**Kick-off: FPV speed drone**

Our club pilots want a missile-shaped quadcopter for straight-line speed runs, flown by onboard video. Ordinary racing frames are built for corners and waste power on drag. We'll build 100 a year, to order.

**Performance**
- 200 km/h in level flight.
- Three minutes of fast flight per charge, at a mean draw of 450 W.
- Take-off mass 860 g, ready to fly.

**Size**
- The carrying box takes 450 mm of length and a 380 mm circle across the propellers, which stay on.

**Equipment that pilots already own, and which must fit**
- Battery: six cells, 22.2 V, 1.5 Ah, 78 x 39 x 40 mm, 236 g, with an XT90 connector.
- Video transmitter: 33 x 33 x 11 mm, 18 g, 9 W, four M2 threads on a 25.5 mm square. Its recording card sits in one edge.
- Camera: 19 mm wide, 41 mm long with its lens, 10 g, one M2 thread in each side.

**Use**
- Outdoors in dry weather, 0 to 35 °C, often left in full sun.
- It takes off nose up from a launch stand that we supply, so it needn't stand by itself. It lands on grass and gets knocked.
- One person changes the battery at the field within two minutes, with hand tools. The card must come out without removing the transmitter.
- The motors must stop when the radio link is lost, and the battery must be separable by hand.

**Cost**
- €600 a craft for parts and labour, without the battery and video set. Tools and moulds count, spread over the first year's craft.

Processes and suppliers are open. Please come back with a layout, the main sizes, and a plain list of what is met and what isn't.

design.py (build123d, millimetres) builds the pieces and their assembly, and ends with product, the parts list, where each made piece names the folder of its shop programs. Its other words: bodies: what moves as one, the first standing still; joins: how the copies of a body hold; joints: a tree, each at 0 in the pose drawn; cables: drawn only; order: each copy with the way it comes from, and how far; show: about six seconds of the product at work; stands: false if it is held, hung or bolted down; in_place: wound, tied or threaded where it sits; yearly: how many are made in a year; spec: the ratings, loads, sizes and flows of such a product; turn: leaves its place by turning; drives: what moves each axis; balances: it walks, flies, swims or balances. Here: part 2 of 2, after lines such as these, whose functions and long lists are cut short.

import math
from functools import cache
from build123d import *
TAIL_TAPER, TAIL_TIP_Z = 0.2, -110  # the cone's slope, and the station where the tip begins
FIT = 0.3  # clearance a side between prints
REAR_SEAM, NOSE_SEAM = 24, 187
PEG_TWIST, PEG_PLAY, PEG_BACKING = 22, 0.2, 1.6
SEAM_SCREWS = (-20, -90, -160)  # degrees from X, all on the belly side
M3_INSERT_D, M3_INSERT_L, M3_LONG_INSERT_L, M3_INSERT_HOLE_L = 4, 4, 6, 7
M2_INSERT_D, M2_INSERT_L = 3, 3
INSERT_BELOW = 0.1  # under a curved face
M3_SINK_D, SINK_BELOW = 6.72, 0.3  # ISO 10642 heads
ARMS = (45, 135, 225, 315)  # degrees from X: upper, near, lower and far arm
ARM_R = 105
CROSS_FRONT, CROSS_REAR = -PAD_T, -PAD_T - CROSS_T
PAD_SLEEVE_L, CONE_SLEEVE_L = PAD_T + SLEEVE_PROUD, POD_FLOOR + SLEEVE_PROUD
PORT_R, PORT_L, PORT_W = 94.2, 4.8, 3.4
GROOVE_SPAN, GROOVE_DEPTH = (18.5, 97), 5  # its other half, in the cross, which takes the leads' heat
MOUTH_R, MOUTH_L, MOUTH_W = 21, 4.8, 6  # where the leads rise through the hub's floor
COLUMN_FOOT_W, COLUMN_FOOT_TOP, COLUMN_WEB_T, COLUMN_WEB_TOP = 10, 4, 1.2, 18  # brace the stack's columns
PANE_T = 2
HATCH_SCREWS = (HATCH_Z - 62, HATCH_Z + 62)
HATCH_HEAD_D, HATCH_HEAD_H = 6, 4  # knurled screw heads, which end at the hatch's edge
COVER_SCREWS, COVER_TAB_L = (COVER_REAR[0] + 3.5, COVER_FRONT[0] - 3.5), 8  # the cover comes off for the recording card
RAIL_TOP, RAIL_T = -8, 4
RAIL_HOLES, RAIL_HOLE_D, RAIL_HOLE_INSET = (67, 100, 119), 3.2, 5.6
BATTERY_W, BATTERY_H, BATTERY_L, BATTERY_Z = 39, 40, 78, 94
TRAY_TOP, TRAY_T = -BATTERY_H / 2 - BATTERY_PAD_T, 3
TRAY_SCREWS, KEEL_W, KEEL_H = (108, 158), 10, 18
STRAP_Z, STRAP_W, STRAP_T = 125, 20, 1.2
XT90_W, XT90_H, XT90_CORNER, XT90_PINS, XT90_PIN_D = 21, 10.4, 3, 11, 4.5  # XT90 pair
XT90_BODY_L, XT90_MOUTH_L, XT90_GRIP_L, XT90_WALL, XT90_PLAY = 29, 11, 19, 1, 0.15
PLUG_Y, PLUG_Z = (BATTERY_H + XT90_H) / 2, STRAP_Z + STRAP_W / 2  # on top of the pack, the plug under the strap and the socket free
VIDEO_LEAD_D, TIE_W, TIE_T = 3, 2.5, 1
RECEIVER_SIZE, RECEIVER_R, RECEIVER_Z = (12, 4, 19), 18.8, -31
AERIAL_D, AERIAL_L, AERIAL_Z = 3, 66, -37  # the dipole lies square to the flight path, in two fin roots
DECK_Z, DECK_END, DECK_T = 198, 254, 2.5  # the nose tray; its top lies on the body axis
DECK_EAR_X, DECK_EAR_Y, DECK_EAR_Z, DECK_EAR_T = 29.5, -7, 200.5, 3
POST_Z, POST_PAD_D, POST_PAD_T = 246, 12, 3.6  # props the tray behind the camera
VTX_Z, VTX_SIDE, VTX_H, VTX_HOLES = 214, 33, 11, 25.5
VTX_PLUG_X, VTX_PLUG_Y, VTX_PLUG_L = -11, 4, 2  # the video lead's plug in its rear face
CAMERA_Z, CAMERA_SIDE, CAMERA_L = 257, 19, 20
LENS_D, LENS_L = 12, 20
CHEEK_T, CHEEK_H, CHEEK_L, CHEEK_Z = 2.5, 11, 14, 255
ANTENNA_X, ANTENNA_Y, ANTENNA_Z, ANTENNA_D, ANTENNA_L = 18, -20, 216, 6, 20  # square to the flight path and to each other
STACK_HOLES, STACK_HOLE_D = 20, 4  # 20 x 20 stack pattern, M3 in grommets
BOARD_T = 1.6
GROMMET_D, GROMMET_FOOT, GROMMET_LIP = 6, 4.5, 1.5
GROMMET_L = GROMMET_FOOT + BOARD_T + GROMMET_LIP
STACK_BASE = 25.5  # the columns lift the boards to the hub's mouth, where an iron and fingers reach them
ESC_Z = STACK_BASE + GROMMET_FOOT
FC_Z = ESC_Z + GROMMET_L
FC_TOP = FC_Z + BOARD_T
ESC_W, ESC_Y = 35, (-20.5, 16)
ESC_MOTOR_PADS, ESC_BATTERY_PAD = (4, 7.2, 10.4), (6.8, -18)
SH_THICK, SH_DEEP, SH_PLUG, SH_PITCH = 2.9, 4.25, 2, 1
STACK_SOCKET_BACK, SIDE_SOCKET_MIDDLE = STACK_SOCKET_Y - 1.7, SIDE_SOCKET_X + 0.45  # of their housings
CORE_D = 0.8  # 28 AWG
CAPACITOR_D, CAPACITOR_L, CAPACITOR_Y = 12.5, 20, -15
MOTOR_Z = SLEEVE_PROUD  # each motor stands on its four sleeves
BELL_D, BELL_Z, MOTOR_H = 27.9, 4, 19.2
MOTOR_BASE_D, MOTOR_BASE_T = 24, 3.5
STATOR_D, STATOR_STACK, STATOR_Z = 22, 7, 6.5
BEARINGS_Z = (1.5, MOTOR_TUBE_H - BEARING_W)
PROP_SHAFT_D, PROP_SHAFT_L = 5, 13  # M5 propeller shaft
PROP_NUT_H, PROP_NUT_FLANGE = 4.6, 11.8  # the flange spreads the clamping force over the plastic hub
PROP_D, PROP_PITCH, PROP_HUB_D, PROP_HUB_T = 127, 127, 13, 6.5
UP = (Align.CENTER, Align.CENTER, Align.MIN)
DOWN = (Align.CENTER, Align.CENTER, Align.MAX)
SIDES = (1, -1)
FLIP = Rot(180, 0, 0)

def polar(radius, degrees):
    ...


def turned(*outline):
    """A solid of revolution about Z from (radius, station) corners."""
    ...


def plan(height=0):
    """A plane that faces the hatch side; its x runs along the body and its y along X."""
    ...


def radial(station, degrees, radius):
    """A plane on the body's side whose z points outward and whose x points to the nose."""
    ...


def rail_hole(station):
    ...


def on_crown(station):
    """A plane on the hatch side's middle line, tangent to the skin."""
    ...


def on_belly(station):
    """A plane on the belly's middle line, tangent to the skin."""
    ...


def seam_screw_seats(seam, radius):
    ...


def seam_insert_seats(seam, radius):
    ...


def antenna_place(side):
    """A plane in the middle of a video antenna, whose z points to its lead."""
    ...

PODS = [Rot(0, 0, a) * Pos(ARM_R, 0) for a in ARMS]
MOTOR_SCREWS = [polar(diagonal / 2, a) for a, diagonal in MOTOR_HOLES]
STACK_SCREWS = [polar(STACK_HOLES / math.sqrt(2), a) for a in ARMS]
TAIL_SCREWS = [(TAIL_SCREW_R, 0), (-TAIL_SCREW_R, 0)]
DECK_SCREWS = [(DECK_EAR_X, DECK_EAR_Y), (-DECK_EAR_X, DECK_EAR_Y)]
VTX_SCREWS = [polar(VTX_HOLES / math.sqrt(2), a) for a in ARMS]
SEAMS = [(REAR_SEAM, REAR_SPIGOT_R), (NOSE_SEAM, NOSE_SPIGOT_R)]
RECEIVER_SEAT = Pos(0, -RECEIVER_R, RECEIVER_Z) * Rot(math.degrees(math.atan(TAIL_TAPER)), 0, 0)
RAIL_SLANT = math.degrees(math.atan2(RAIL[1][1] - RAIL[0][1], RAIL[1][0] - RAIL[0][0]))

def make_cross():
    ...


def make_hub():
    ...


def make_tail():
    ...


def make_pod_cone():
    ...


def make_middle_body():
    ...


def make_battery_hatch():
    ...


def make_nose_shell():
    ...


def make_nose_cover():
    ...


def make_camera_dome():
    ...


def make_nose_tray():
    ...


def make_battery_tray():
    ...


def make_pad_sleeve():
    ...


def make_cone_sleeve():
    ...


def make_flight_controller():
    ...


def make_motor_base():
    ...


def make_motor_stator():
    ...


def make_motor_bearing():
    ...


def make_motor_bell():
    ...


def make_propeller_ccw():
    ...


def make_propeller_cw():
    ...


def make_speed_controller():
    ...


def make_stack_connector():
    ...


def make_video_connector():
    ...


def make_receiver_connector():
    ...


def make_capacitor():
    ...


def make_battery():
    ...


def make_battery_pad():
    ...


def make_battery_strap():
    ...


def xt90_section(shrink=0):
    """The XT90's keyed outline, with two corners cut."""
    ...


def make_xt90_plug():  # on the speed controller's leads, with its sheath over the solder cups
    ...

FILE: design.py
def make_xt90_socket():  # on the battery's leads
    with BuildPart() as socket:
        extrude(xt90_section(), amount=XT90_GRIP_L)
        extrude(xt90_section(XT90_WALL + XT90_PLAY), amount=FIT - XT90_MOUTH_L)
        with GridLocations(XT90_PINS, 0, 2, 1):
            Cylinder(XT90_PIN_D / 2, XT90_MOUTH_L, align=DOWN, mode=Mode.SUBTRACT)
        with BuildSketch(plan(-XT90_H / 2)):  # finger grooves
            with Locations((XT90_GRIP_L / 3, 0)), GridLocations(2, XT90_W, 5, 2):
                Circle(0.5)
        extrude(amount=XT90_H, mode=Mode.SUBTRACT)
    return socket.part


def make_video_transmitter():
    """It lies on z = 0, and +X points to the nose."""
    half, deck = VTX_SIDE / 2, VTX_H - 2.5
    with BuildPart() as unit:
        with BuildSketch():
            RectangleRounded(VTX_SIDE, VTX_SIDE, 3)
        extrude(amount=deck)
        with BuildSketch(Plane.XY.offset(deck)):
            Rectangle(15, 15)
            with GridLocations(0, 2.6, 1, 7):  # ribs to the front and the rear
                Rectangle(VTX_SIDE - 1, 1.3)
            with Locations((0, -half / 2)), GridLocations(2.2, 0, 7, 1):  # ribs to one side
                Rectangle(1.1, half - 1)
            with Locations((0, 11)):  # the clamp over the camera's plug
                Rectangle(12, 10)
            with GridLocations(VTX_HOLES, VTX_HOLES, 2, 2):
                Circle(3)
            with GridLocations(20, 20, 2, 2):
                Circle(2.3)
        extrude(amount=VTX_H - deck)
        with Locations((0, 0, VTX_H)):
            with GridLocations(VTX_HOLES, VTX_HOLES, 2, 2):
                Cylinder(1.5, 1.2, mode=Mode.SUBTRACT)
            with GridLocations(20, 20, 2, 2):
                Cylinder(1.2, 1.2, mode=Mode.SUBTRACT)
            with Locations((0, 11.5)):
                Box(10, 7, 0.6, mode=Mode.SUBTRACT)
        with BuildSketch(Plane.YZ.offset(half)):  # vent holes and the card slot
            with Locations((3, 5.6)), GridLocations(2.3, 0, 6, 1):
                Circle(0.8)
            with Locations((12, 3.6)), GridLocations(2.3, 0, 2, 1):
                Circle(0.8)
            with Locations((2, 2)):
                Rectangle(12, 1.6)
        extrude(amount=-2, mode=Mode.SUBTRACT)
        with Locations(*VTX_SCREWS):
            Cylinder(1, 4.5, align=UP, mode=Mode.SUBTRACT)
        with Locations((-half, VTX_PLUG_X, VTX_PLUG_Y)):
            Box(2 * VTX_PLUG_L, 8, 3)
    return unit.part


def make_camera():
    with BuildPart() as camera:
        Box(CAMERA_SIDE, CAMERA_SIDE, CAMERA_L)
        fillet(camera.edges().filter_by(Axis.Z), 2)
        chamfer(camera.edges().group_by(Axis.Z)[-1], 1.2)
        front, lens = CAMERA_L / 2 + LENS_L, LENS_D / 2
        add(turned((0, 0), (lens - 1, 0), (lens - 1, front - 7), (lens, front - 6), (lens, front - 0.5), (lens - 0.5, front),
                   (lens - 2, front), (2, front + 0.9), (0, front + 1)))
        with Locations((CAMERA_SIDE / 2, 0), (-CAMERA_SIDE / 2, 0)):
            Cylinder(1, 7, rotation=(0, 90, 0), mode=Mode.SUBTRACT)
    return camera.part


def make_video_antenna():
    with BuildPart() as antenna:
        Cylinder(ANTENNA_D / 2, ANTENNA_L)
        fillet(antenna.edges().filter_by(GeomType.CIRCLE), 1.5)
    return antenna.part


def make_receiver():  # in its heat-shrink sleeve
    with BuildPart() as receiver:
        Box(*RECEIVER_SIZE)
        fillet(receiver.edges().filter_by(Axis.Z), 1.2)
    return receiver.part


def make_receiver_antenna():
    with BuildPart() as aerial:
        Cylinder(AERIAL_D / 2, AERIAL_L)
        fillet(aerial.edges().filter_by(GeomType.CIRCLE), 1)
    return aerial.part


def make_cable_tie():  # drawn closed through a rail's hole, which lies on the origin
    width, height = RAIL_HOLE_INSET * math.cos(math.radians(RAIL_SLANT)) - TIE_T / 2, RAIL_T + VIDEO_LEAD_D
    with BuildPart() as tie:
        with BuildSketch():
            with Locations((-(width + TIE_T) / 2, VIDEO_LEAD_D - height / 2)):
                RectangleRounded(width + 2 * TIE_T, height + 2 * TIE_T, TIE_T)
                Rectangle(width, height, mode=Mode.SUBTRACT)
        extrude(amount=TIE_W / 2, both=True)
        with Locations((-(width + TIE_T) / 2, VIDEO_LEAD_D + TIE_T / 2)):
            Box(4.5, 3.2, 4.5, align=(Align.CENTER, Align.MIN, Align.CENTER))
    return tie.part


# ---------------------------------------------------------------- fasteners

def screw(d, length, head, key, socket_from, socket_depth):
    """A socket screw from its head's outline; the shank points to -Z."""
    with BuildPart() as part:
        add(turned((0, -length), (0.38 * d, -length), (d / 2, 0.12 * d - length), *head, (0, head[-1][1])))
        with BuildSketch(Plane.XY.offset(socket_from)):
            RegularPolygon(key / 2, 6, major_radius=False)
        extrude(amount=-socket_depth, mode=Mode.SUBTRACT)
    return part.part


def cap_screw(d, length):
    head, key = {2: (1.9, 1.5), 3: (2.75, 2.5)}[d]
    return screw(d, length, [(d / 2, 0), (head, 0), (head, 0.9 * d), (head - 0.08 * d, d)], key, d, 0.55 * d)


def pan_screw(d, length, head, height):
    with BuildPart() as part:
        add(turned((0, -length), (0.38 * d, -length), (d / 2, 0.12 * d - length), (d / 2, 0), (head, 0), (head, 0.44 * height),
                   (0.85 * head, 0.78 * height), (0.58 * head, height), (0, height)))
        with Locations((0, 0, height)), PolarLocations(0, 2, angular_range=180):
            Box(d, d / 4, 1.1 * height, mode=Mode.SUBTRACT)
    return part.part


def make_motor_screw():
    return cap_screw(3, 20)


def make_stack_screw():
    return cap_screw(3, 20)


def make_hub_screw():
    return cap_screw(3, 14)


def make_mount_screw():
    return cap_screw(3, 8)


def make_video_screw():
    return cap_screw(2, 5)


def make_countersunk_screw():
    return screw(3, 8, [(1.5, 1.5 - M3_SINK_D / 2), (M3_SINK_D / 2, 0)], 2, 0, 1.3)


def make_seam_screw():
    return screw(3, 6, [(1.5, 0), (2.85, 0), (2.85, 0.25), (2.6, 0.65), (1.3, 1.65)], 2, 1.65, 1.1)


def make_hatch_screw():  # M2x5; its knurled head is turned with two fingers
    with BuildPart() as part:
        with BuildSketch():
            Circle(HATCH_HEAD_D / 2)
            with PolarLocations(HATCH_HEAD_D / 2, 16):
                Circle(0.25, mode=Mode.SUBTRACT)
        extrude(amount=HATCH_HEAD_H)
        add(turned((0, -5), (0.76, -5), (1, -4.76), (1, 1), (0, 1)))
    return part.part


def make_cover_screw():
    return pan_screw(2, 6, 2, 1.6)


def make_propeller_nut():
    flats, collar, flange = 8, 1.2, PROP_NUT_FLANGE / 2
    with BuildPart() as nut:
        with BuildSketch():
            RegularPolygon(flats / 2, 6, major_radius=False)
        extrude(amount=PROP_NUT_H)
        add(turned((0, PROP_NUT_H), (0.47 * flats, PROP_NUT_H), (0.4 * flats, PROP_NUT_H + collar), (0, PROP_NUT_H + collar)))
        add(turned((0, 0), (flange, 0), (flange, 0.8), (flats / 2 - 0.5, 1.6), (0, 1.6)))
        Cylinder(PROP_SHAFT_D / 2, PROP_NUT_H + collar, align=UP, mode=Mode.SUBTRACT)
    return nut.part


def insert(d, outside, length):
    with BuildPart() as part:
        Cylinder(outside / 2, length, align=DOWN)
        Cylinder(d / 2, length, align=DOWN, mode=Mode.SUBTRACT)
    return part.part


def make_insert_m3():
    return insert(3, M3_INSERT_D, M3_INSERT_L)


def make_long_insert_m3():
    return insert(3, M3_INSERT_D, M3_LONG_INSERT_L)


def make_insert_m2():
    return insert(2, M2_INSERT_D, M2_INSERT_L)


def make_stack_grommet():
    with BuildPart() as grommet:
        Cylinder(GROMMET_D / 2, GROMMET_L, align=UP)
        with BuildSketch(Plane.XY.offset(GROMMET_FOOT)):
            Circle(GROMMET_D)
            Circle(STACK_HOLE_D / 2, mode=Mode.SUBTRACT)
        extrude(amount=BOARD_T, mode=Mode.SUBTRACT)
        Cylinder(1.5, GROMMET_L, align=UP, mode=Mode.SUBTRACT)
    return grommet.part


# ---------------------------------------------------------------- assembly

FLYING_HEIGHT = ARM_R + PROP_D / 2
CRAFT = Plane(origin=(0, 0, FLYING_HEIGHT), x_dir=(1, 0, 1), z_dir=(0, -1, 0)).location


def facing_hatch(x, y, z):
    """A place whose z points to the hatch side and whose x points to the nose."""
    return Plane(origin=(x, y, z), x_dir=(0, 0, 1), z_dir=(0, 1, 0)).location


def on_rail(station):
    """A place on top of the near rail, over its row of holes, with x outward."""
    return Pos(-rail_hole(station), RAIL_TOP, station) * Rot(0, 180 - RAIL_SLANT, 0)


if __name__ == "__main__":
    cone, pad_sleeve, cone_sleeve = make_pod_cone(), make_pad_sleeve(), make_cone_sleeve()
    grommet, tie = make_stack_grommet(), make_cable_tie()
    base, stator, bearing, bell = make_motor_base(), make_motor_stator(), make_motor_bearing(), make_motor_bell()
    ccw, cw, prop_nut, antenna = make_propeller_ccw(), make_propeller_cw(), make_propeller_nut(), make_video_antenna()
    motor_screw, stack_screw, hub_screw, mount_screw = make_motor_screw(), make_stack_screw(), make_hub_screw(), make_mount_screw()
    flush_screw, video_screw = make_countersunk_screw(), make_video_screw()
    hatch_screw, cover_screw = make_hatch_screw(), make_cover_screw()
    seam_screw, insert_m3, long_insert, insert_m2 = make_seam_screw(), make_insert_m3(), make_long_insert_m3(), make_insert_m2()
    pods = [CRAFT * pod for pod in PODS]
    motors = [pod * Pos(0, 0, MOTOR_Z) for pod in pods]
    assembly = Compound(children=[
        CRAFT * make_cross(),  # Cross-1
        CRAFT * make_hub(),  # Hub-1
        CRAFT * make_tail(),  # Tail-1
        CRAFT * make_middle_body(),  # Middle body-1
        CRAFT * make_battery_hatch(),  # Battery hatch-1
        CRAFT * make_nose_shell(),  # Nose shell-1
        CRAFT * make_nose_cover(),  # Nose cover-1
        CRAFT * make_camera_dome(),  # Camera dome-1
        CRAFT * make_nose_tray(),  # Nose tray-1
        CRAFT * make_battery_tray(),  # Battery tray-1
        *[pod * Pos(0, 0, CROSS_REAR) * cone for pod in pods],  # Pod cone
        *[pod * Pos(*p, CROSS_FRONT) * pad_sleeve for pod in pods for p in MOTOR_SCREWS],  # Pad sleeve
        *[pod * Pos(*p, CROSS_REAR - CONE_SLEEVE_L) * cone_sleeve for pod in pods for p in MOTOR_SCREWS],  # Cone sleeve
        *[motor * base for motor in motors],  # Motor base
        *[motor * stator for motor in motors],  # Motor stator
        *[motor * Pos(0, 0, z) * bearing for motor in motors for z in BEARINGS_Z],  # Motor bearing
        *[motor * bell for motor in motors],  # Motor bell
        *[motor * Pos(0, 0, MOTOR_H) * ccw for motor in motors[0::2]],  # Propeller CCW
        *[motor * Pos(0, 0, MOTOR_H) * cw for motor in motors[1::2]],  # Propeller CW
        *[motor * Pos(0, 0, MOTOR_H + PROP_HUB_T) * prop_nut for motor in motors],  # Propeller nut
        *[pod * Pos(*p, CROSS_REAR - CONE_SLEEVE_L) * FLIP * motor_screw for pod in pods for p in MOTOR_SCREWS],  # Motor screw
        *[CRAFT * Pos(*p, CROSS_REAR) * FLIP * hub_screw for p in STACK_SCREWS],  # Hub screw
        *[CRAFT * Pos(*p, CROSS_FRONT) * hub_screw for p in TAIL_SCREWS],  # Hub screw
        *[CRAFT * Pos(*p, z - GROMMET_FOOT) * grommet for z in (ESC_Z, FC_Z) for p in STACK_SCREWS],  # Stack grommet
        *[CRAFT * Pos(*p, STACK_BASE + 2 * GROMMET_L) * stack_screw for p in STACK_SCREWS],  # Stack screw
        CRAFT * Pos(0, 0, ESC_Z) * make_speed_controller(),  # Speed controller-1
        CRAFT * Pos(0, 0, FC_Z) * make_flight_controller(),  # Flight controller-1
        CRAFT * Pos(0, STACK_SOCKET_BACK, FC_TOP + SH_THICK / 2) * Rot(-90, 0, 0) * make_stack_connector(),  # Stack connector-1
        CRAFT * Pos(-SIDE_SOCKET_MIDDLE, 0, FC_TOP) * Rot(0, 0, 90) * make_video_connector(),  # Video connector-1
        CRAFT * Pos(SIDE_SOCKET_MIDDLE, 0, FC_TOP) * Rot(0, 0, 90) * make_receiver_connector(),  # Receiver connector-1
        CRAFT * Pos(0, CAPACITOR_Y, ESC_Z) * make_capacitor(),  # Capacitor-1
        CRAFT * Pos(0, 0, BATTERY_Z) * make_battery(),  # Battery-1
        CRAFT * facing_hatch(0, TRAY_TOP, BATTERY_Z + BATTERY_L / 2) * make_battery_pad(),  # Battery pad-1
        CRAFT * Pos(0, 0, STRAP_Z) * make_battery_strap(),  # Battery strap-1
        CRAFT * Pos(0, PLUG_Y, PLUG_Z) * make_xt90_plug(),  # XT90 plug-1
        CRAFT * Pos(0, PLUG_Y, PLUG_Z) * make_xt90_socket(),  # XT90 socket-1
        CRAFT * RECEIVER_SEAT * Pos(0, RECEIVER_SIZE[1] / 2) * make_receiver(),  # Receiver-1
        CRAFT * radial(AERIAL_Z, ARMS[0], 0).location * make_receiver_antenna(),  # Receiver antenna-1
        *[CRAFT * on_rail(z) * tie for z in RAIL_HOLES],  # Cable tie
        CRAFT * facing_hatch(0, 0, VTX_Z) * make_video_transmitter(),  # Video transmitter-1
        CRAFT * Pos(0, 0, CAMERA_Z) * make_camera(),  # Camera-1
        *[CRAFT * antenna_place(side).location * antenna for side in SIDES],  # Video antenna
        *[CRAFT * facing_hatch(x, -DECK_T, VTX_Z + z) * FLIP * video_screw for x, z in VTX_SCREWS],  # Video screw
        *[CRAFT * radial(CAMERA_Z, a, CAMERA_SIDE / 2 + CHEEK_T).location * video_screw for a in (0, 180)],  # Video screw
        *[CRAFT * seat.location * seam_screw for seam in SEAMS for seat in seam_screw_seats(*seam)],  # Seam screw
        *[CRAFT * facing_hatch(0, TRAY_TOP - SINK_BELOW, z) * flush_screw for z in TRAY_SCREWS],  # Countersunk screw
        CRAFT * on_belly(POST_Z).offset(-SINK_BELOW).location * flush_screw,  # Countersunk screw-3
        *[CRAFT * Pos(*p, DECK_EAR_Z) * FLIP * mount_screw for p in DECK_SCREWS],  # Mount screw
        *[CRAFT * on_crown(z).location * hatch_screw for z in HATCH_SCREWS],  # Hatch screw
        *[CRAFT * on_crown(z).location * cover_screw for z in COVER_SCREWS],  # Cover screw
        *[CRAFT * Pos(*p, CROSS_FRONT) * FLIP * long_insert for p in STACK_SCREWS],  # Long insert M3
        *[CRAFT * Pos(*p, CROSS_REAR) * long_insert for p in TAIL_SCREWS],  # Long insert M3
        *[CRAFT * Pos(*p, STACK_BASE) * insert_m3 for p in STACK_SCREWS],  # Insert M3
        *[CRAFT * seat.location * insert_m3 for seam in SEAMS for seat in seam_insert_seats(*seam)],  # Insert M3
        *[CRAFT * facing_hatch(0, TRAY_TOP - TRAY_T, z) * insert_m3 for z in TRAY_SCREWS],  # Insert M3
        *[CRAFT * Pos(*p, DECK_EAR_Z + DECK_EAR_T) * FLIP * insert_m3 for p in DECK_SCREWS],  # Insert M3
        CRAFT * on_belly(POST_Z).offset(-POST_PAD_T).location * insert_m3,  # Insert M3-15
        *[CRAFT * on_crown(z).offset(-PANE_T - INSERT_BELOW).location * insert_m2 for z in (*HATCH_SCREWS, *COVER_SCREWS)],  # Insert M2
    ])


# ---------------------------------------------------------------- product

def at(x, y, z):
    """A point of the airframe, in the product's frame."""
    return [round(v, 3) for v in (CRAFT * Pos(x, y, z)).position]


def way(x, y, z):
    """A direction of the airframe, in the product's frame."""
    return [round(v, 6) for v in ((CRAFT * Pos(x, y, z)).position - CRAFT.position).normalized()]


def copies(piece, *numbers):
    return [f"{piece}-{n}" for n in numbers]


def lead(d, finish, *points):
    """A cable through (place, direction) pairs of the airframe."""
    return {"d": d, "finish": finish, "through": [["airframe", at(*p), way(*w)] for p, w in points]}


def motor_lead(angle, rank, pad):
    """One phase of a motor: from its windings through the port and the cross's groove, and up to the speed controller.

    The three lie in a zigzag; rank is -1 for the one that is nearest the hub's face, 0 for the middle one and 1 for the deepest.
    """
    sx, sy = (math.copysign(1, v) for v in polar(1, angle))
    across = PHASE_STEP / 2 * (1 if rank else -1)

    def arm(r, t, z):
        return (*(a + b for a, b in zip(polar(r, angle), polar(sx * sy * t, angle - 90))), z)

    port, mouth, z = PORT_R + rank * PHASE_STEP, MOUTH_R - rank * PHASE_STEP, PHASE_Z - rank * PHASE_STEP
    inward, edge = arm(-1, 0, 0), (sx * (ESC_W + PHASE_D) / 2, sy * pad)
    winding, pad_face = arm(*WINDING_ENDS[rank], WINDING_Z), arm(port, across, 0)
    chord = (Vector(pad_face) - Vector(winding)).normalized()
    leaving = tuple(Vector(FORWARD) - chord * 2 * chord.Z)  # one arc from the winding into the port
    return lead(PHASE_D, "black plastic", (winding, leaving), (pad_face, BACK), (arm(port, across, z + PHASE_BEND), BACK),
                (arm(port - PHASE_BEND, across, z), inward), (arm(mouth + PHASE_BEND, across, z), inward),
                (arm(mouth, across, z + PHASE_BEND), FORWARD), (arm(mouth, across, COLUMN_FOOT_TOP), FORWARD),
                (arm(mouth + 0.3 * (1 - rank), across, COLUMN_FOOT_TOP + PHASE_BEND), FORWARD),
                ((*edge, STACK_BASE + 2), FORWARD), ((*edge, ESC_Z + BOARD_T), FORWARD))


def battery_leads(side, colour):
    """One pole: from the speed controller over the pack's rear edge to the plug, and from the socket round to the pack's front."""
    x, (pad_x, pad_y) = side * XT90_PINS / 2, ESC_BATTERY_PAD
    rise, level, front = FC_TOP + 1, BATTERY_Z - 6, BATTERY_Z + BATTERY_L
    return [lead(POWER_D, colour, ((side * pad_x, pad_y - 0.4, ESC_Z + BOARD_T), FORWARD), ((side * pad_x, pad_y - 0.4, rise), FORWARD),
                 ((x, (pad_y + PLUG_Y) / 2, (rise + level) / 2), (0, 1, 0.1)), ((x, PLUG_Y, level), FORWARD),
                 ((x, PLUG_Y, PLUG_Z - XT90_BODY_L), FORWARD)),
            lead(POWER_D, colour, ((x, PLUG_Y, PLUG_Z + XT90_GRIP_L), FORWARD), ((x, PLUG_Y, front), FORWARD),
                 ((x, PLUG_Y - POWER_BEND, front + POWER_BEND), BELLY), ((x, PLUG_Y - 2 * POWER_BEND, front), BACK))]


def cores(poles):
    """Offset and colour of each core at a JST SH plug: supply, ground, then the signals."""
    colours = ["red plastic", "black plastic", *["white plastic"] * (poles - 2)]
    return [(((poles - 1) / 2 - k) * SH_PITCH, colour) for k, colour in enumerate(colours)]


def put(names, direction, travel):
    return {"put": names if isinstance(names, list) else [names], "from": way(*direction), "travel": travel}


def put_by(names, *moves):
    """A way in by several straight moves, each (direction, travel), from the place outward."""
    return {"put": names, "path": [[travel * v for v in way(*direction)] for direction, travel in moves]}


def tapped(d, pitch, start, end, male=False):
    return {"male": male, "d": d, "pitch": pitch, "from": list(start), "to": list(end)}


FORWARD, BACK, HATCH_SIDE, BELLY = (0, 0, 1), (0, 0, -1), (0, 1, 0), (0, -1, 0)
ROTORS = ("upper rotor", "near rotor", "lower rotor", "far rotor")
PROPELLERS = ("Propeller CCW-1", "Propeller CW-1", "Propeller CCW-2", "Propeller CW-2")
HANDS = (1, -1, 1, -1)
MOTOR = "brushless outrunner motor 2207, 1960 KV, 25.2 V 40 A, shaft M5, base 16 x 19, sensorless, thin-wall leads 18 AWG"
GREEN = "#2a642f"
INSERT_HOSTS = {"Insert M3": ["Hub-1"] * 7 + ["Middle body-1"] * 5 + ["Nose shell-1"] * 2 + ["Nose tray-1"],
                "Long insert M3": ["Hub-1"] * 4 + ["Tail-1"] * 2,
                "Insert M2": ["Middle body-1"] * 2 + ["Nose shell-1"] * 2}
PHASE_D, PHASE_BEND, PHASE_STEP = 1.9, 6, 1.4  # 18 AWG in thin-wall PTFE (MIL-W-16878/4), so that three pass the pad's port
PHASE_Z, WINDING_Z = CROSS_FRONT - GROOVE_DEPTH / 2, MOTOR_Z + STATOR_Z - 1.8
WINDING_ENDS = {1: (ARM_R - 9, 0), 0: (ARM_R - 10, -1.8), -1: (ARM_R - 10, 1.8)}  # along the arm and across it, clear of the bell
POWER_D, POWER_BEND = 5.5, 17  # 10 AWG battery leads
COAX_D = 1.1
RAIL_LEAD_Y = RAIL_TOP + VIDEO_LEAD_D / 2
RAIL_WAY = (-math.sin(math.radians(RAIL_SLANT)), 0, math.cos(math.radians(RAIL_SLANT)))
RECEIVER_REAR, RECEIVER_FRONT = (tuple((RECEIVER_SEAT * Pos(0, RECEIVER_SIZE[1] / 2, end * RECEIVER_SIZE[2] / 2)).position) for end in (-1, 1))
PLUGS_TOP = FC_TOP + SH_DEEP + SH_PLUG
STACK_LEAD = STACK_SOCKET_BACK + SH_DEEP + SH_PLUG
LOOP_Z, VTX_PLUG_END = NOSE_SEAM - 8, VTX_Z - VTX_SIDE / 2 - VTX_PLUG_L
CONNECTORS = ["Stack connector-1", "Video connector-1", "Receiver connector-1"]


def throttle(*turns):
    """Turns of the four rotors, each in its own sense."""
    return {name: hand * 360 * n for name, hand, n in zip(ROTORS, HANDS, turns)}


product = {
    "name": "Speed Shark FPV speed drone (quadcopter)",
    "yearly": 100,
    "pieces": {
        "Cross": {"folder": "cross", "material": "aluminium 7075-T6", "finish": "black anodised"},
        "Hub": {"folder": "hub", "material": "PA12", "finish": f"{GREEN} paint"},
        "Tail": {"folder": "tail", "material": "PA12", "finish": f"{GREEN} paint"},
        "Pod cone": {"folder": "pod_cone", "material": "PA12", "finish": f"{GREEN} paint"},
        "Middle body": {"folder": "middle_body", "material": "ASA", "finish": f"{GREEN} paint"},
        "Nose shell": {"folder": "nose_shell", "material": "PA12", "finish": f"{GREEN} paint"},
        "Battery hatch": {"folder": "battery_hatch", "material": "PETG", "finish": "clear"},
        "Nose cover": {"folder": "nose_cover", "material": "PETG", "finish": "clear"},
        "Camera dome": {"folder": "camera_dome", "material": "PETG", "finish": "clear"},
        "Nose tray": {"folder": "nose_tray", "material": "PA12", "finish": "#3a383c plastic"},
        "Battery tray": {"folder": "battery_tray", "material": "ASA", "finish": f"{GREEN} plastic"},
        "Pad sleeve": {"folder": "pad_sleeve", "material": "aluminium 6061-T6", "finish": "black anodised"},
        "Cone sleeve": {"folder": "cone_sleeve", "material": "aluminium 6061-T6", "finish": "black anodised"},
        "Flight controller": {"folder": "flight_controller", "material": "FR4", "finish": "black plastic"},
        "Motor base": {"bought": MOTOR, "material": "aluminium 7075", "finish": "black anodised", "grams": 3.6,
                       "threads": [tapped(3, 0.5, (*p, 0), (*p, MOTOR_BASE_T)) for p in MOTOR_SCREWS]},
        "Motor stator": {"bought": MOTOR, "material": "copper on silicon steel", "finish": "copper", "grams": 13.1},
        "Motor bearing": {"bought": MOTOR, "material": "bearing steel", "finish": "steel", "grams": 0.9},
        "Motor bell": {"bought": MOTOR, "material": "aluminium and steel", "finish": "black anodised", "grams": 14.5,
                       "threads": [tapped(5, 0.8, (0, 0, MOTOR_H + PROP_HUB_T - 1), (0, 0, MOTOR_H + PROP_SHAFT_L), male=True)]},
        "Propeller CCW": {"bought": "propeller 5 x 5 inch, two blades, CCW, bore 5", "material": "PC", "finish": "dark grey plastic", "grams": 3.2},
        "Propeller CW": {"bought": "propeller 5 x 5 inch, two blades, CW, bore 5", "material": "PC", "finish": "dark grey plastic", "grams": 3.2},
        "Speed controller": {"bought": "4-in-1 speed controller board, 60 A a channel, 3 to 6 cells, 20 x 20, with current sensor",
                             "material": "FR4", "finish": "black plastic", "grams": 14},
        **{f"{name} connector": {"bought": f"JST SH socket with plug, {poles} poles, 1 A", "material": "PA6", "finish": "white plastic", "grams": 0.3}
           for name, poles in (("Stack", 8), ("Video", 6), ("Receiver", 4))},
        "Capacitor": {"bought": "electrolytic capacitor 1000 uF 35 V, low ESR, 12.5 x 20", "material": "aluminium", "finish": "dark blue plastic", "grams": 4},
        "Battery": {"bought": "lithium polymer battery pack 6S, 22.2 V 1.5 Ah, 120 C, with balance plug", "material": "lithium polymer",
                    "finish": "#26282b plastic", "grams": 236},
        "Battery pad": {"bought": "self-adhesive battery grip pad 74 x 35 x 1", "material": "silicone", "finish": "black rubber", "grams": 3},
        "Battery strap": {"bought": "hook-and-loop battery strap 20 x 220", "material": "fabric", "finish": "black fabric", "grams": 4},
        "XT90 plug": {"bought": "XT90 plug with sheath, 90 A", "material": "PA6", "finish": "yellow plastic", "grams": 7.5},
        "XT90 socket": {"bought": "XT90 socket with sheath, 90 A", "material": "PA6", "finish": "yellow plastic", "grams": 7.5},
        "Video transmitter": {"bought": "digital video transmitter 5.8 GHz, 6 to 25.2 V, 9 W, 33 x 33", "material": "aluminium",
                              "finish": "#2e2c30 paint", "grams": 18,
                              "threads": [tapped(2, 0.4, (*p, 0), (*p, 4.5)) for p in VTX_SCREWS]},
        "Camera": {"bought": "FPV camera, 19 mm, 160 degree lens", "material": "aluminium", "finish": "#3a383c paint", "grams": 10,
                   "threads": [tapped(2, 0.4, (s * CAMERA_SIDE / 2, 0, 0), (s * (CAMERA_SIDE / 2 - 3.5), 0, 0)) for s in SIDES]},
        "Video antenna": {"bought": "antenna 5.8 GHz with U.FL lead", "material": "ABS", "finish": "black plastic", "grams": 1.5},
        "Receiver": {"bought": "radio receiver 2.4 GHz, 5 V 0.5 W, sleeved", "material": "FR4", "finish": "black plastic", "grams": 1.5},
        "Receiver antenna": {"bought": "dipole antenna 2.4 GHz with U.FL lead", "material": "PVC", "finish": "black plastic", "grams": 1},
        "Cable tie": {"bought": "nylon tie, 2.5 mm wide, closed round a rail", "material": "PA6", "finish": "black plastic", "grams": 0.15},
        "Stack grommet": {"bought": "silicone stack grommet M3 for a 4 mm hole", "material": "silicone", "finish": "orange rubber", "grams": 0.15},
        # Motor and hub screws clamp only metal, at 0.4 N m; they and the video screws go in with thread lock. The others have a nylon
        # patch, because thread lock would crack ASA and PETG: M3 at 0.15 N m, M2 at 0.05 N m. The stack screws take no set torque:
        # they stop one turn after their heads touch the grommets, which must stay soft. All are listed as plain screws
        "Motor screw": {"bought": "ISO4762 M3x20"},
        "Stack screw": {"bought": "ISO4762 M3x20"},
        "Hub screw": {"bought": "ISO4762 M3x14"},
        "Mount screw": {"bought": "ISO4762 M3x8"},
        "Video screw": {"bought": "ISO4762 M2x5"},
        "Seam screw": {"bought": "ISO7380 M3x6"},
        "Countersunk screw": {"bought": "ISO10642 M3x8"},
        "Hatch screw": {"bought": "knurled thumb screw M2x5, head 6 x 4", "material": "steel", "finish": "zinc steel", "grams": 1,
                        "threads": [tapped(2, 0.4, (0, 0, 0), (0, 0, -5), male=True)]},
        "Cover screw": {"bought": "ISO7045 M2x6"},
        "Propeller nut": {"bought": "low flanged nylon-insert lock nut M5, flange 11.8", "material": "steel", "finish": "zinc steel", "grams": 1.8,
                          "threads": [tapped(5, 0.8, (0, 0, 0), (0, 0, PROP_NUT_H))]},
        "Insert M3": {"bought": "INSERT M3x4"},
        "Long insert M3": {"bought": "INSERT M3x6"},
        "Insert M2": {"bought": "INSERT M2x3"},
    },
    "bodies": {"airframe": ["Cross-1"],
               **{name: [f"Motor bell-{k + 1}", PROPELLERS[k], f"Propeller nut-{k + 1}"] for k, name in enumerate(ROTORS)}},
    "joins": [
        # The inserts are knurled and melted into their holes, not pressed in cold
        *[[f"{name}-{k + 1}", host, "press"] for name, hosts in INSERT_HOSTS.items() for k, host in enumerate(hosts)],
        *[[f"Pad sleeve-{k + 1}", "Hub-1", "press"] for k in range(16)],  # until flush with the face that lies on the cross
        *[[f"Cone sleeve-{k + 1}", f"Pod cone-{k // 4 + 1}", "press"] for k in range(16)],
        ["Camera dome-1", "Nose shell-1", "glue"],  # clear elastic adhesive on primed nylon
        *[[name, "Flight controller-1", "solder"] for name in CONNECTORS],
        ["Capacitor-1", "Speed controller-1", "solder"],  # on the bench; a bead of neutral silicone steadies the can
        ["Receiver-1", "Tail-1", "glue"],  # double-sided tape
        ["Receiver antenna-1", "Tail-1", "glue"],  # neutral silicone
        ["Battery pad-1", "Battery tray-1", "glue"],  # by its own adhesive back; it covers the tray's two screw heads
        ["Battery strap-1", "Battery-1", "tie"],  # drawn tight round plug, pack and tray and closed by hook and loop
        ["Battery strap-1", "Battery tray-1", "tie"],
        ["Battery strap-1", "XT90 plug-1", "tie"],
        ["XT90 socket-1", "XT90 plug-1", "press"],  # plugged in by hand and held by its sprung contacts
        *[[name, "Nose tray-1", "glue"] for name in copies("Video antenna", 1, 2)],
        *[[name, "Middle body-1", "tie"] for name in copies("Cable tie", 1, 2, 3)],
    ],
    "joints": [{"name": name, "type": "hinge", "on": "airframe", "moves": name, "at": at(*polar(ARM_R, a), MOTOR_Z + MOTOR_H), "axis": way(*FORWARD)}
               for name, a in zip(ROTORS, ARMS)],
    # Direct drive: 4.9 mN m an ampere gives 0.19 N m at 40 A; 40,000 rpm is 240,000 degrees a second.
    "drives": [{"joint": name, "by": [f"Motor stator-{k + 1}", f"Motor bell-{k + 1}"], "rated": 0.1, "peak": 0.19, "speed": 240000}
               for k, name in enumerate(ROTORS)],
    "balances": True,
    "stands": False,  # it has no legs, and lifts off nose up from a launch stand

    # Battery rail, 22.2 V (25.2 V full), 20 A mean: pack > XT90 > 10 AWG pair > speed controller, with 1000 uF across its pads.
    # The flight controller reads the shunt, and holds the total to the plug's 90 A throughout.
    # As on any racing quadcopter, this rail has no fuse and the pack no protection circuit: buzzer and video warn of a low pack,
    # and the pack is charged outside the craft.
    # Each motor, limited to 40 A: one 60 A channel of the speed controller, by three 18 AWG leads; position comes from the idle winding.
    # Battery rail, 0.7 A: speed controller > 8-wire lead (with current reading and four throttle signals) > flight controller.
    # 12 V, 0.75 A, from a converter with a fuse of its own: 6-wire video lead > transmitter, which feeds the camera by its coaxial lead.
    # This rail is off until the pilot switches it on by radio, so the transmitter doesn't heat up on the stand.
    # 5 V, 0.6 A, from a second converter and fuse: receiver (4-wire lead), buzzer, and 3.3 V for processor and inertial sensor.
    # Stop: the radio's arming switch or loss of the link stops all four channels; the XT90, right under the hatch, is the hard disconnect.
    "cables": [
        *[motor_lead(angle, rank, pad) for angle in ARMS for rank, pad in zip((1, 0, -1), ESC_MOTOR_PADS)],
        *battery_leads(1, "red rubber"),
        *battery_leads(-1, "black rubber"),
        *[lead(CORE_D, colour, ((x, ESC_Y[1], ESC_Z + BOARD_T + SH_THICK / 2), HATCH_SIDE), ((x, STACK_LEAD, ESC_Z + BOARD_T + SH_THICK / 2), HATCH_SIDE),
               ((x, STACK_LEAD + GROMMET_L / 2, FC_TOP + (SH_THICK - GROMMET_L) / 2), FORWARD), ((x, STACK_LEAD, FC_TOP + SH_THICK / 2), BELLY))
          for x, colour in cores(8)],
        lead(VIDEO_LEAD_D, "black plastic", ((-SIDE_SOCKET_MIDDLE, 0, PLUGS_TOP), FORWARD),
             *[((3 - rail_hole(z), RAIL_LEAD_Y, z), RAIL_WAY) for z in RAIL_HOLES],
             ((-29, RAIL_LEAD_Y, LOOP_Z - 20), FORWARD),  # then a loop, so that the nose comes off far enough to unplug it
             ((-29, 9, LOOP_Z - 6), (0, 1, 0.4)), ((-20, 19, LOOP_Z), (1, 0, 0.4)),
             ((VTX_PLUG_X, VTX_PLUG_Y + 6, LOOP_Z + 6), (0, -1, 0.5)), ((VTX_PLUG_X, VTX_PLUG_Y, VTX_PLUG_END), FORWARD)),
        *[lead(CORE_D, colour, ((x, *RECEIVER_FRONT[1:]), (0, -TAIL_TAPER, 1)), ((2 + x, -19, CROSS_FRONT), (0.2, 0, 1)),
               ((13 + x, -18.5, 22), FORWARD), ((13 + x, -18.5, PLUGS_TOP), FORWARD), ((14 + x, -9, PLUGS_TOP + 9 + x), HATCH_SIDE),
               ((SIDE_SOCKET_MIDDLE, x, PLUGS_TOP), BACK))
          for x, colour in cores(4)],
        lead(COAX_D, "grey plastic", (RECEIVER_REAR, (0, TAIL_TAPER, -1)), ((0, -7, AERIAL_Z - 9), HATCH_SIDE), ((0, 0, AERIAL_Z - AERIAL_D / 2), FORWARD)),
        lead(2, "black plastic", ((12.5, 7, VTX_Z + VTX_SIDE / 2), FORWARD), ((5.5, 7, CAMERA_Z - CAMERA_L / 2), FORWARD)),  # clear of the card's slot
        *[lead(COAX_D, "grey plastic", ((s * VTX_SIDE / 2, 5, ANTENNA_Z), (s, 0, 0)), ((s * 27.5, -5, ANTENNA_Z), BELLY),
               (tuple(antenna_place(s).offset(ANTENNA_L / 2).origin), (-s, -1, 0))) for s in SIDES],
    ],
    "order": [
        {"put": ["Hub-1"]},
        put(copies("Insert M3", 1, 2, 3, 4), FORWARD, 15),
        *[put(f"Insert M3-{5 + k}", (*polar(1, a), 0), 8) for k, a in enumerate(SEAM_SCREWS)],
        put(copies("Long insert M3", 1, 2, 3, 4), BACK, 10),
        put(copies("Pad sleeve", *range(1, 17)), BACK, 10),
        # A jig holds the motors to the hub, and their leads are laid in the open channels before the cross closes these
        *[put([f"Motor base-{k}", f"Motor stator-{k}", f"Motor bell-{k}", *copies("Motor bearing", 2 * k - 1, 2 * k)], FORWARD, 20) for k in (1, 2, 3, 4)],
        put("Cross-1", BACK, 20),
        put(copies("Hub screw", 1, 2, 3, 4), BACK, 20),
        *[{"group": f"cone {k}", "steps": [{"put": [f"Pod cone-{k}"]}, put(copies("Cone sleeve", *range(4 * k - 3, 4 * k + 1)), FORWARD, 6)]}
          for k in (1, 2, 3, 4)],
        *[put(f"@cone {k}", BACK, 15) for k in (1, 2, 3, 4)],
        put(copies("Motor screw", *range(1, 17)), BACK, 75),
        {"group": "tail", "steps": [{"put": ["Tail-1"]}, put(copies("Long insert M3", 5, 6), FORWARD, 10),
                                    put("Receiver antenna-1", FORWARD, 30), put("Receiver-1", FORWARD, 35)]},
        put("@tail", BACK, 65),  # the receiver's lead goes ahead through a window of the cross
        put(copies("Hub screw", 5, 6), FORWARD, 60),
        # Capacitor and battery leads are soldered on the bench, the motor leads at the hub's open mouth
        {"group": "speed controller", "steps": [{"put": ["Speed controller-1"]}, put("Capacitor-1", BACK, 10),
                                                put(copies("Stack grommet", 1, 2, 3, 4), BACK, 10)]},
        put("@speed controller", FORWARD, 30),
        {"group": "flight controller", "steps": [{"put": ["Flight controller-1"]}, put(CONNECTORS, FORWARD, 10),
                                                 put(copies("Stack grommet", 5, 6, 7, 8), BACK, 10)]},
        put("@flight controller", FORWARD, 15),  # its three leads are plugged in now, in the open
        put(copies("Stack screw", 1, 2, 3, 4), FORWARD, 30),
        {"group": "middle body", "steps": [
            {"put": ["Middle body-1"]},
            *[put(f"Insert M3-{8 + k}", (*polar(1, a), 0), 8) for k, a in enumerate(SEAM_SCREWS)],
            put(copies("Insert M3", 11, 12), HATCH_SIDE, 70),
            *[put(f"Insert M2-{k + 1}", on_crown(z).z_dir, 8) for k, z in enumerate(HATCH_SCREWS)],
            put_by(["Battery tray-1"], (HATCH_SIDE, 20), (BACK, 15), (HATCH_SIDE, 50)),
            put(copies("Countersunk screw", 1, 2), HATCH_SIDE, 70),
            put("Battery pad-1", HATCH_SIDE, 65)]},
        # The body goes on over the loose battery and video leads, and is twisted home
        {**put("@middle body", FORWARD, 30), "turn": {"at": at(0, 0, REAR_SEAM), "axis": way(*FORWARD), "angle": PEG_TWIST}},
        *[put(f"Seam screw-{1 + k}", (*polar(1, a), 0), 12) for k, a in enumerate(SEAM_SCREWS)],
        {"put": copies("Cable tie", 1, 2, 3), "in_place": "tied"},
        {"group": "nose tray", "steps": [
            {"put": ["Nose tray-1"]},
            put("Insert M3-15", on_belly(POST_Z).z_dir, 8),
            put("Video transmitter-1", HATCH_SIDE, 15),
            put(copies("Video screw", 1, 2, 3, 4), BELLY, 20),
            put("Camera-1", FORWARD, 25),
            put("Video screw-5", (1, 0, 0), 20),
            put("Video screw-6", (-1, 0, 0), 20),
            *[put(f"Video antenna-{k + 1}", -antenna_place(side).z_dir, 15) for k, side in enumerate(SIDES)]]},
        {"group": "nose", "steps": [
            {"put": ["Nose shell-1"]},
            put(copies("Insert M3", 13, 14), BACK, 25),
            *[put(f"Insert M2-{k + 3}", on_crown(z).z_dir, 8) for k, z in enumerate(COVER_SCREWS)],
            put("@nose tray", BACK, 105),
            put(copies("Mount screw", 1, 2), BACK, 25),
            put("Countersunk screw-3", on_belly(POST_Z).z_dir, 12),
            put("Camera dome-1", FORWARD, 10),
            put("Nose cover-1", HATCH_SIDE, 30),
            *[put(f"Cover screw-{k + 1}", on_crown(z).z_dir, 10) for k, z in enumerate(COVER_SCREWS)]]},
        put("@nose", FORWARD, 15),
        *[put(f"Seam screw-{4 + k}", (*polar(1, a), 0), 12) for k, a in enumerate(SEAM_SCREWS)],
        put("Battery-1", HATCH_SIDE, 65),
        put("XT90 plug-1", HATCH_SIDE, 22),  # it hangs out of the hatch on the speed controller's leads until the pack is in
        {"put": ["Battery strap-1"], "in_place": "tied"},  # threaded under the tray before the pack goes in
        put_by(["XT90 socket-1"], (FORWARD, 12), (HATCH_SIDE, 22)),  # comes in on the pack's leads, and is plugged in only to fly
        put("Battery hatch-1", HATCH_SIDE, 25),
        *[put(f"Hatch screw-{k + 1}", on_crown(z).z_dir, 10) for k, z in enumerate(HATCH_SCREWS)],
        put(list(PROPELLERS), FORWARD, 20),
        put(copies("Propeller nut", 1, 2, 3, 4), FORWARD, 12),
    ],
    "show": [
        {"move": throttle(1, 1, 1, 1), "seconds": 1.2},  # arming
        {"move": throttle(4, 4, 4, 4), "seconds": 1.2, "steady": True},  # lift-off
        {"move": throttle(7, 7, 9, 9), "seconds": 1.2, "steady": True},  # the belly pair speeds up and pitches the nose
        {"move": throttle(12, 10, 14, 12), "seconds": 1.2, "steady": True},  # one diagonal speeds up and rolls the body
        {"move": throttle(18, 16, 20, 18), "seconds": 1.2, "steady": True},  # full throttle
    ],
    "spec": {
        "grams": 860,
        "size": [None, 406, None],
        "volts": 22.2,
        "watts": 450,  # mean draw in fast flight
        "run_hours": 0.05,
        "use": "outdoor",
    },
}
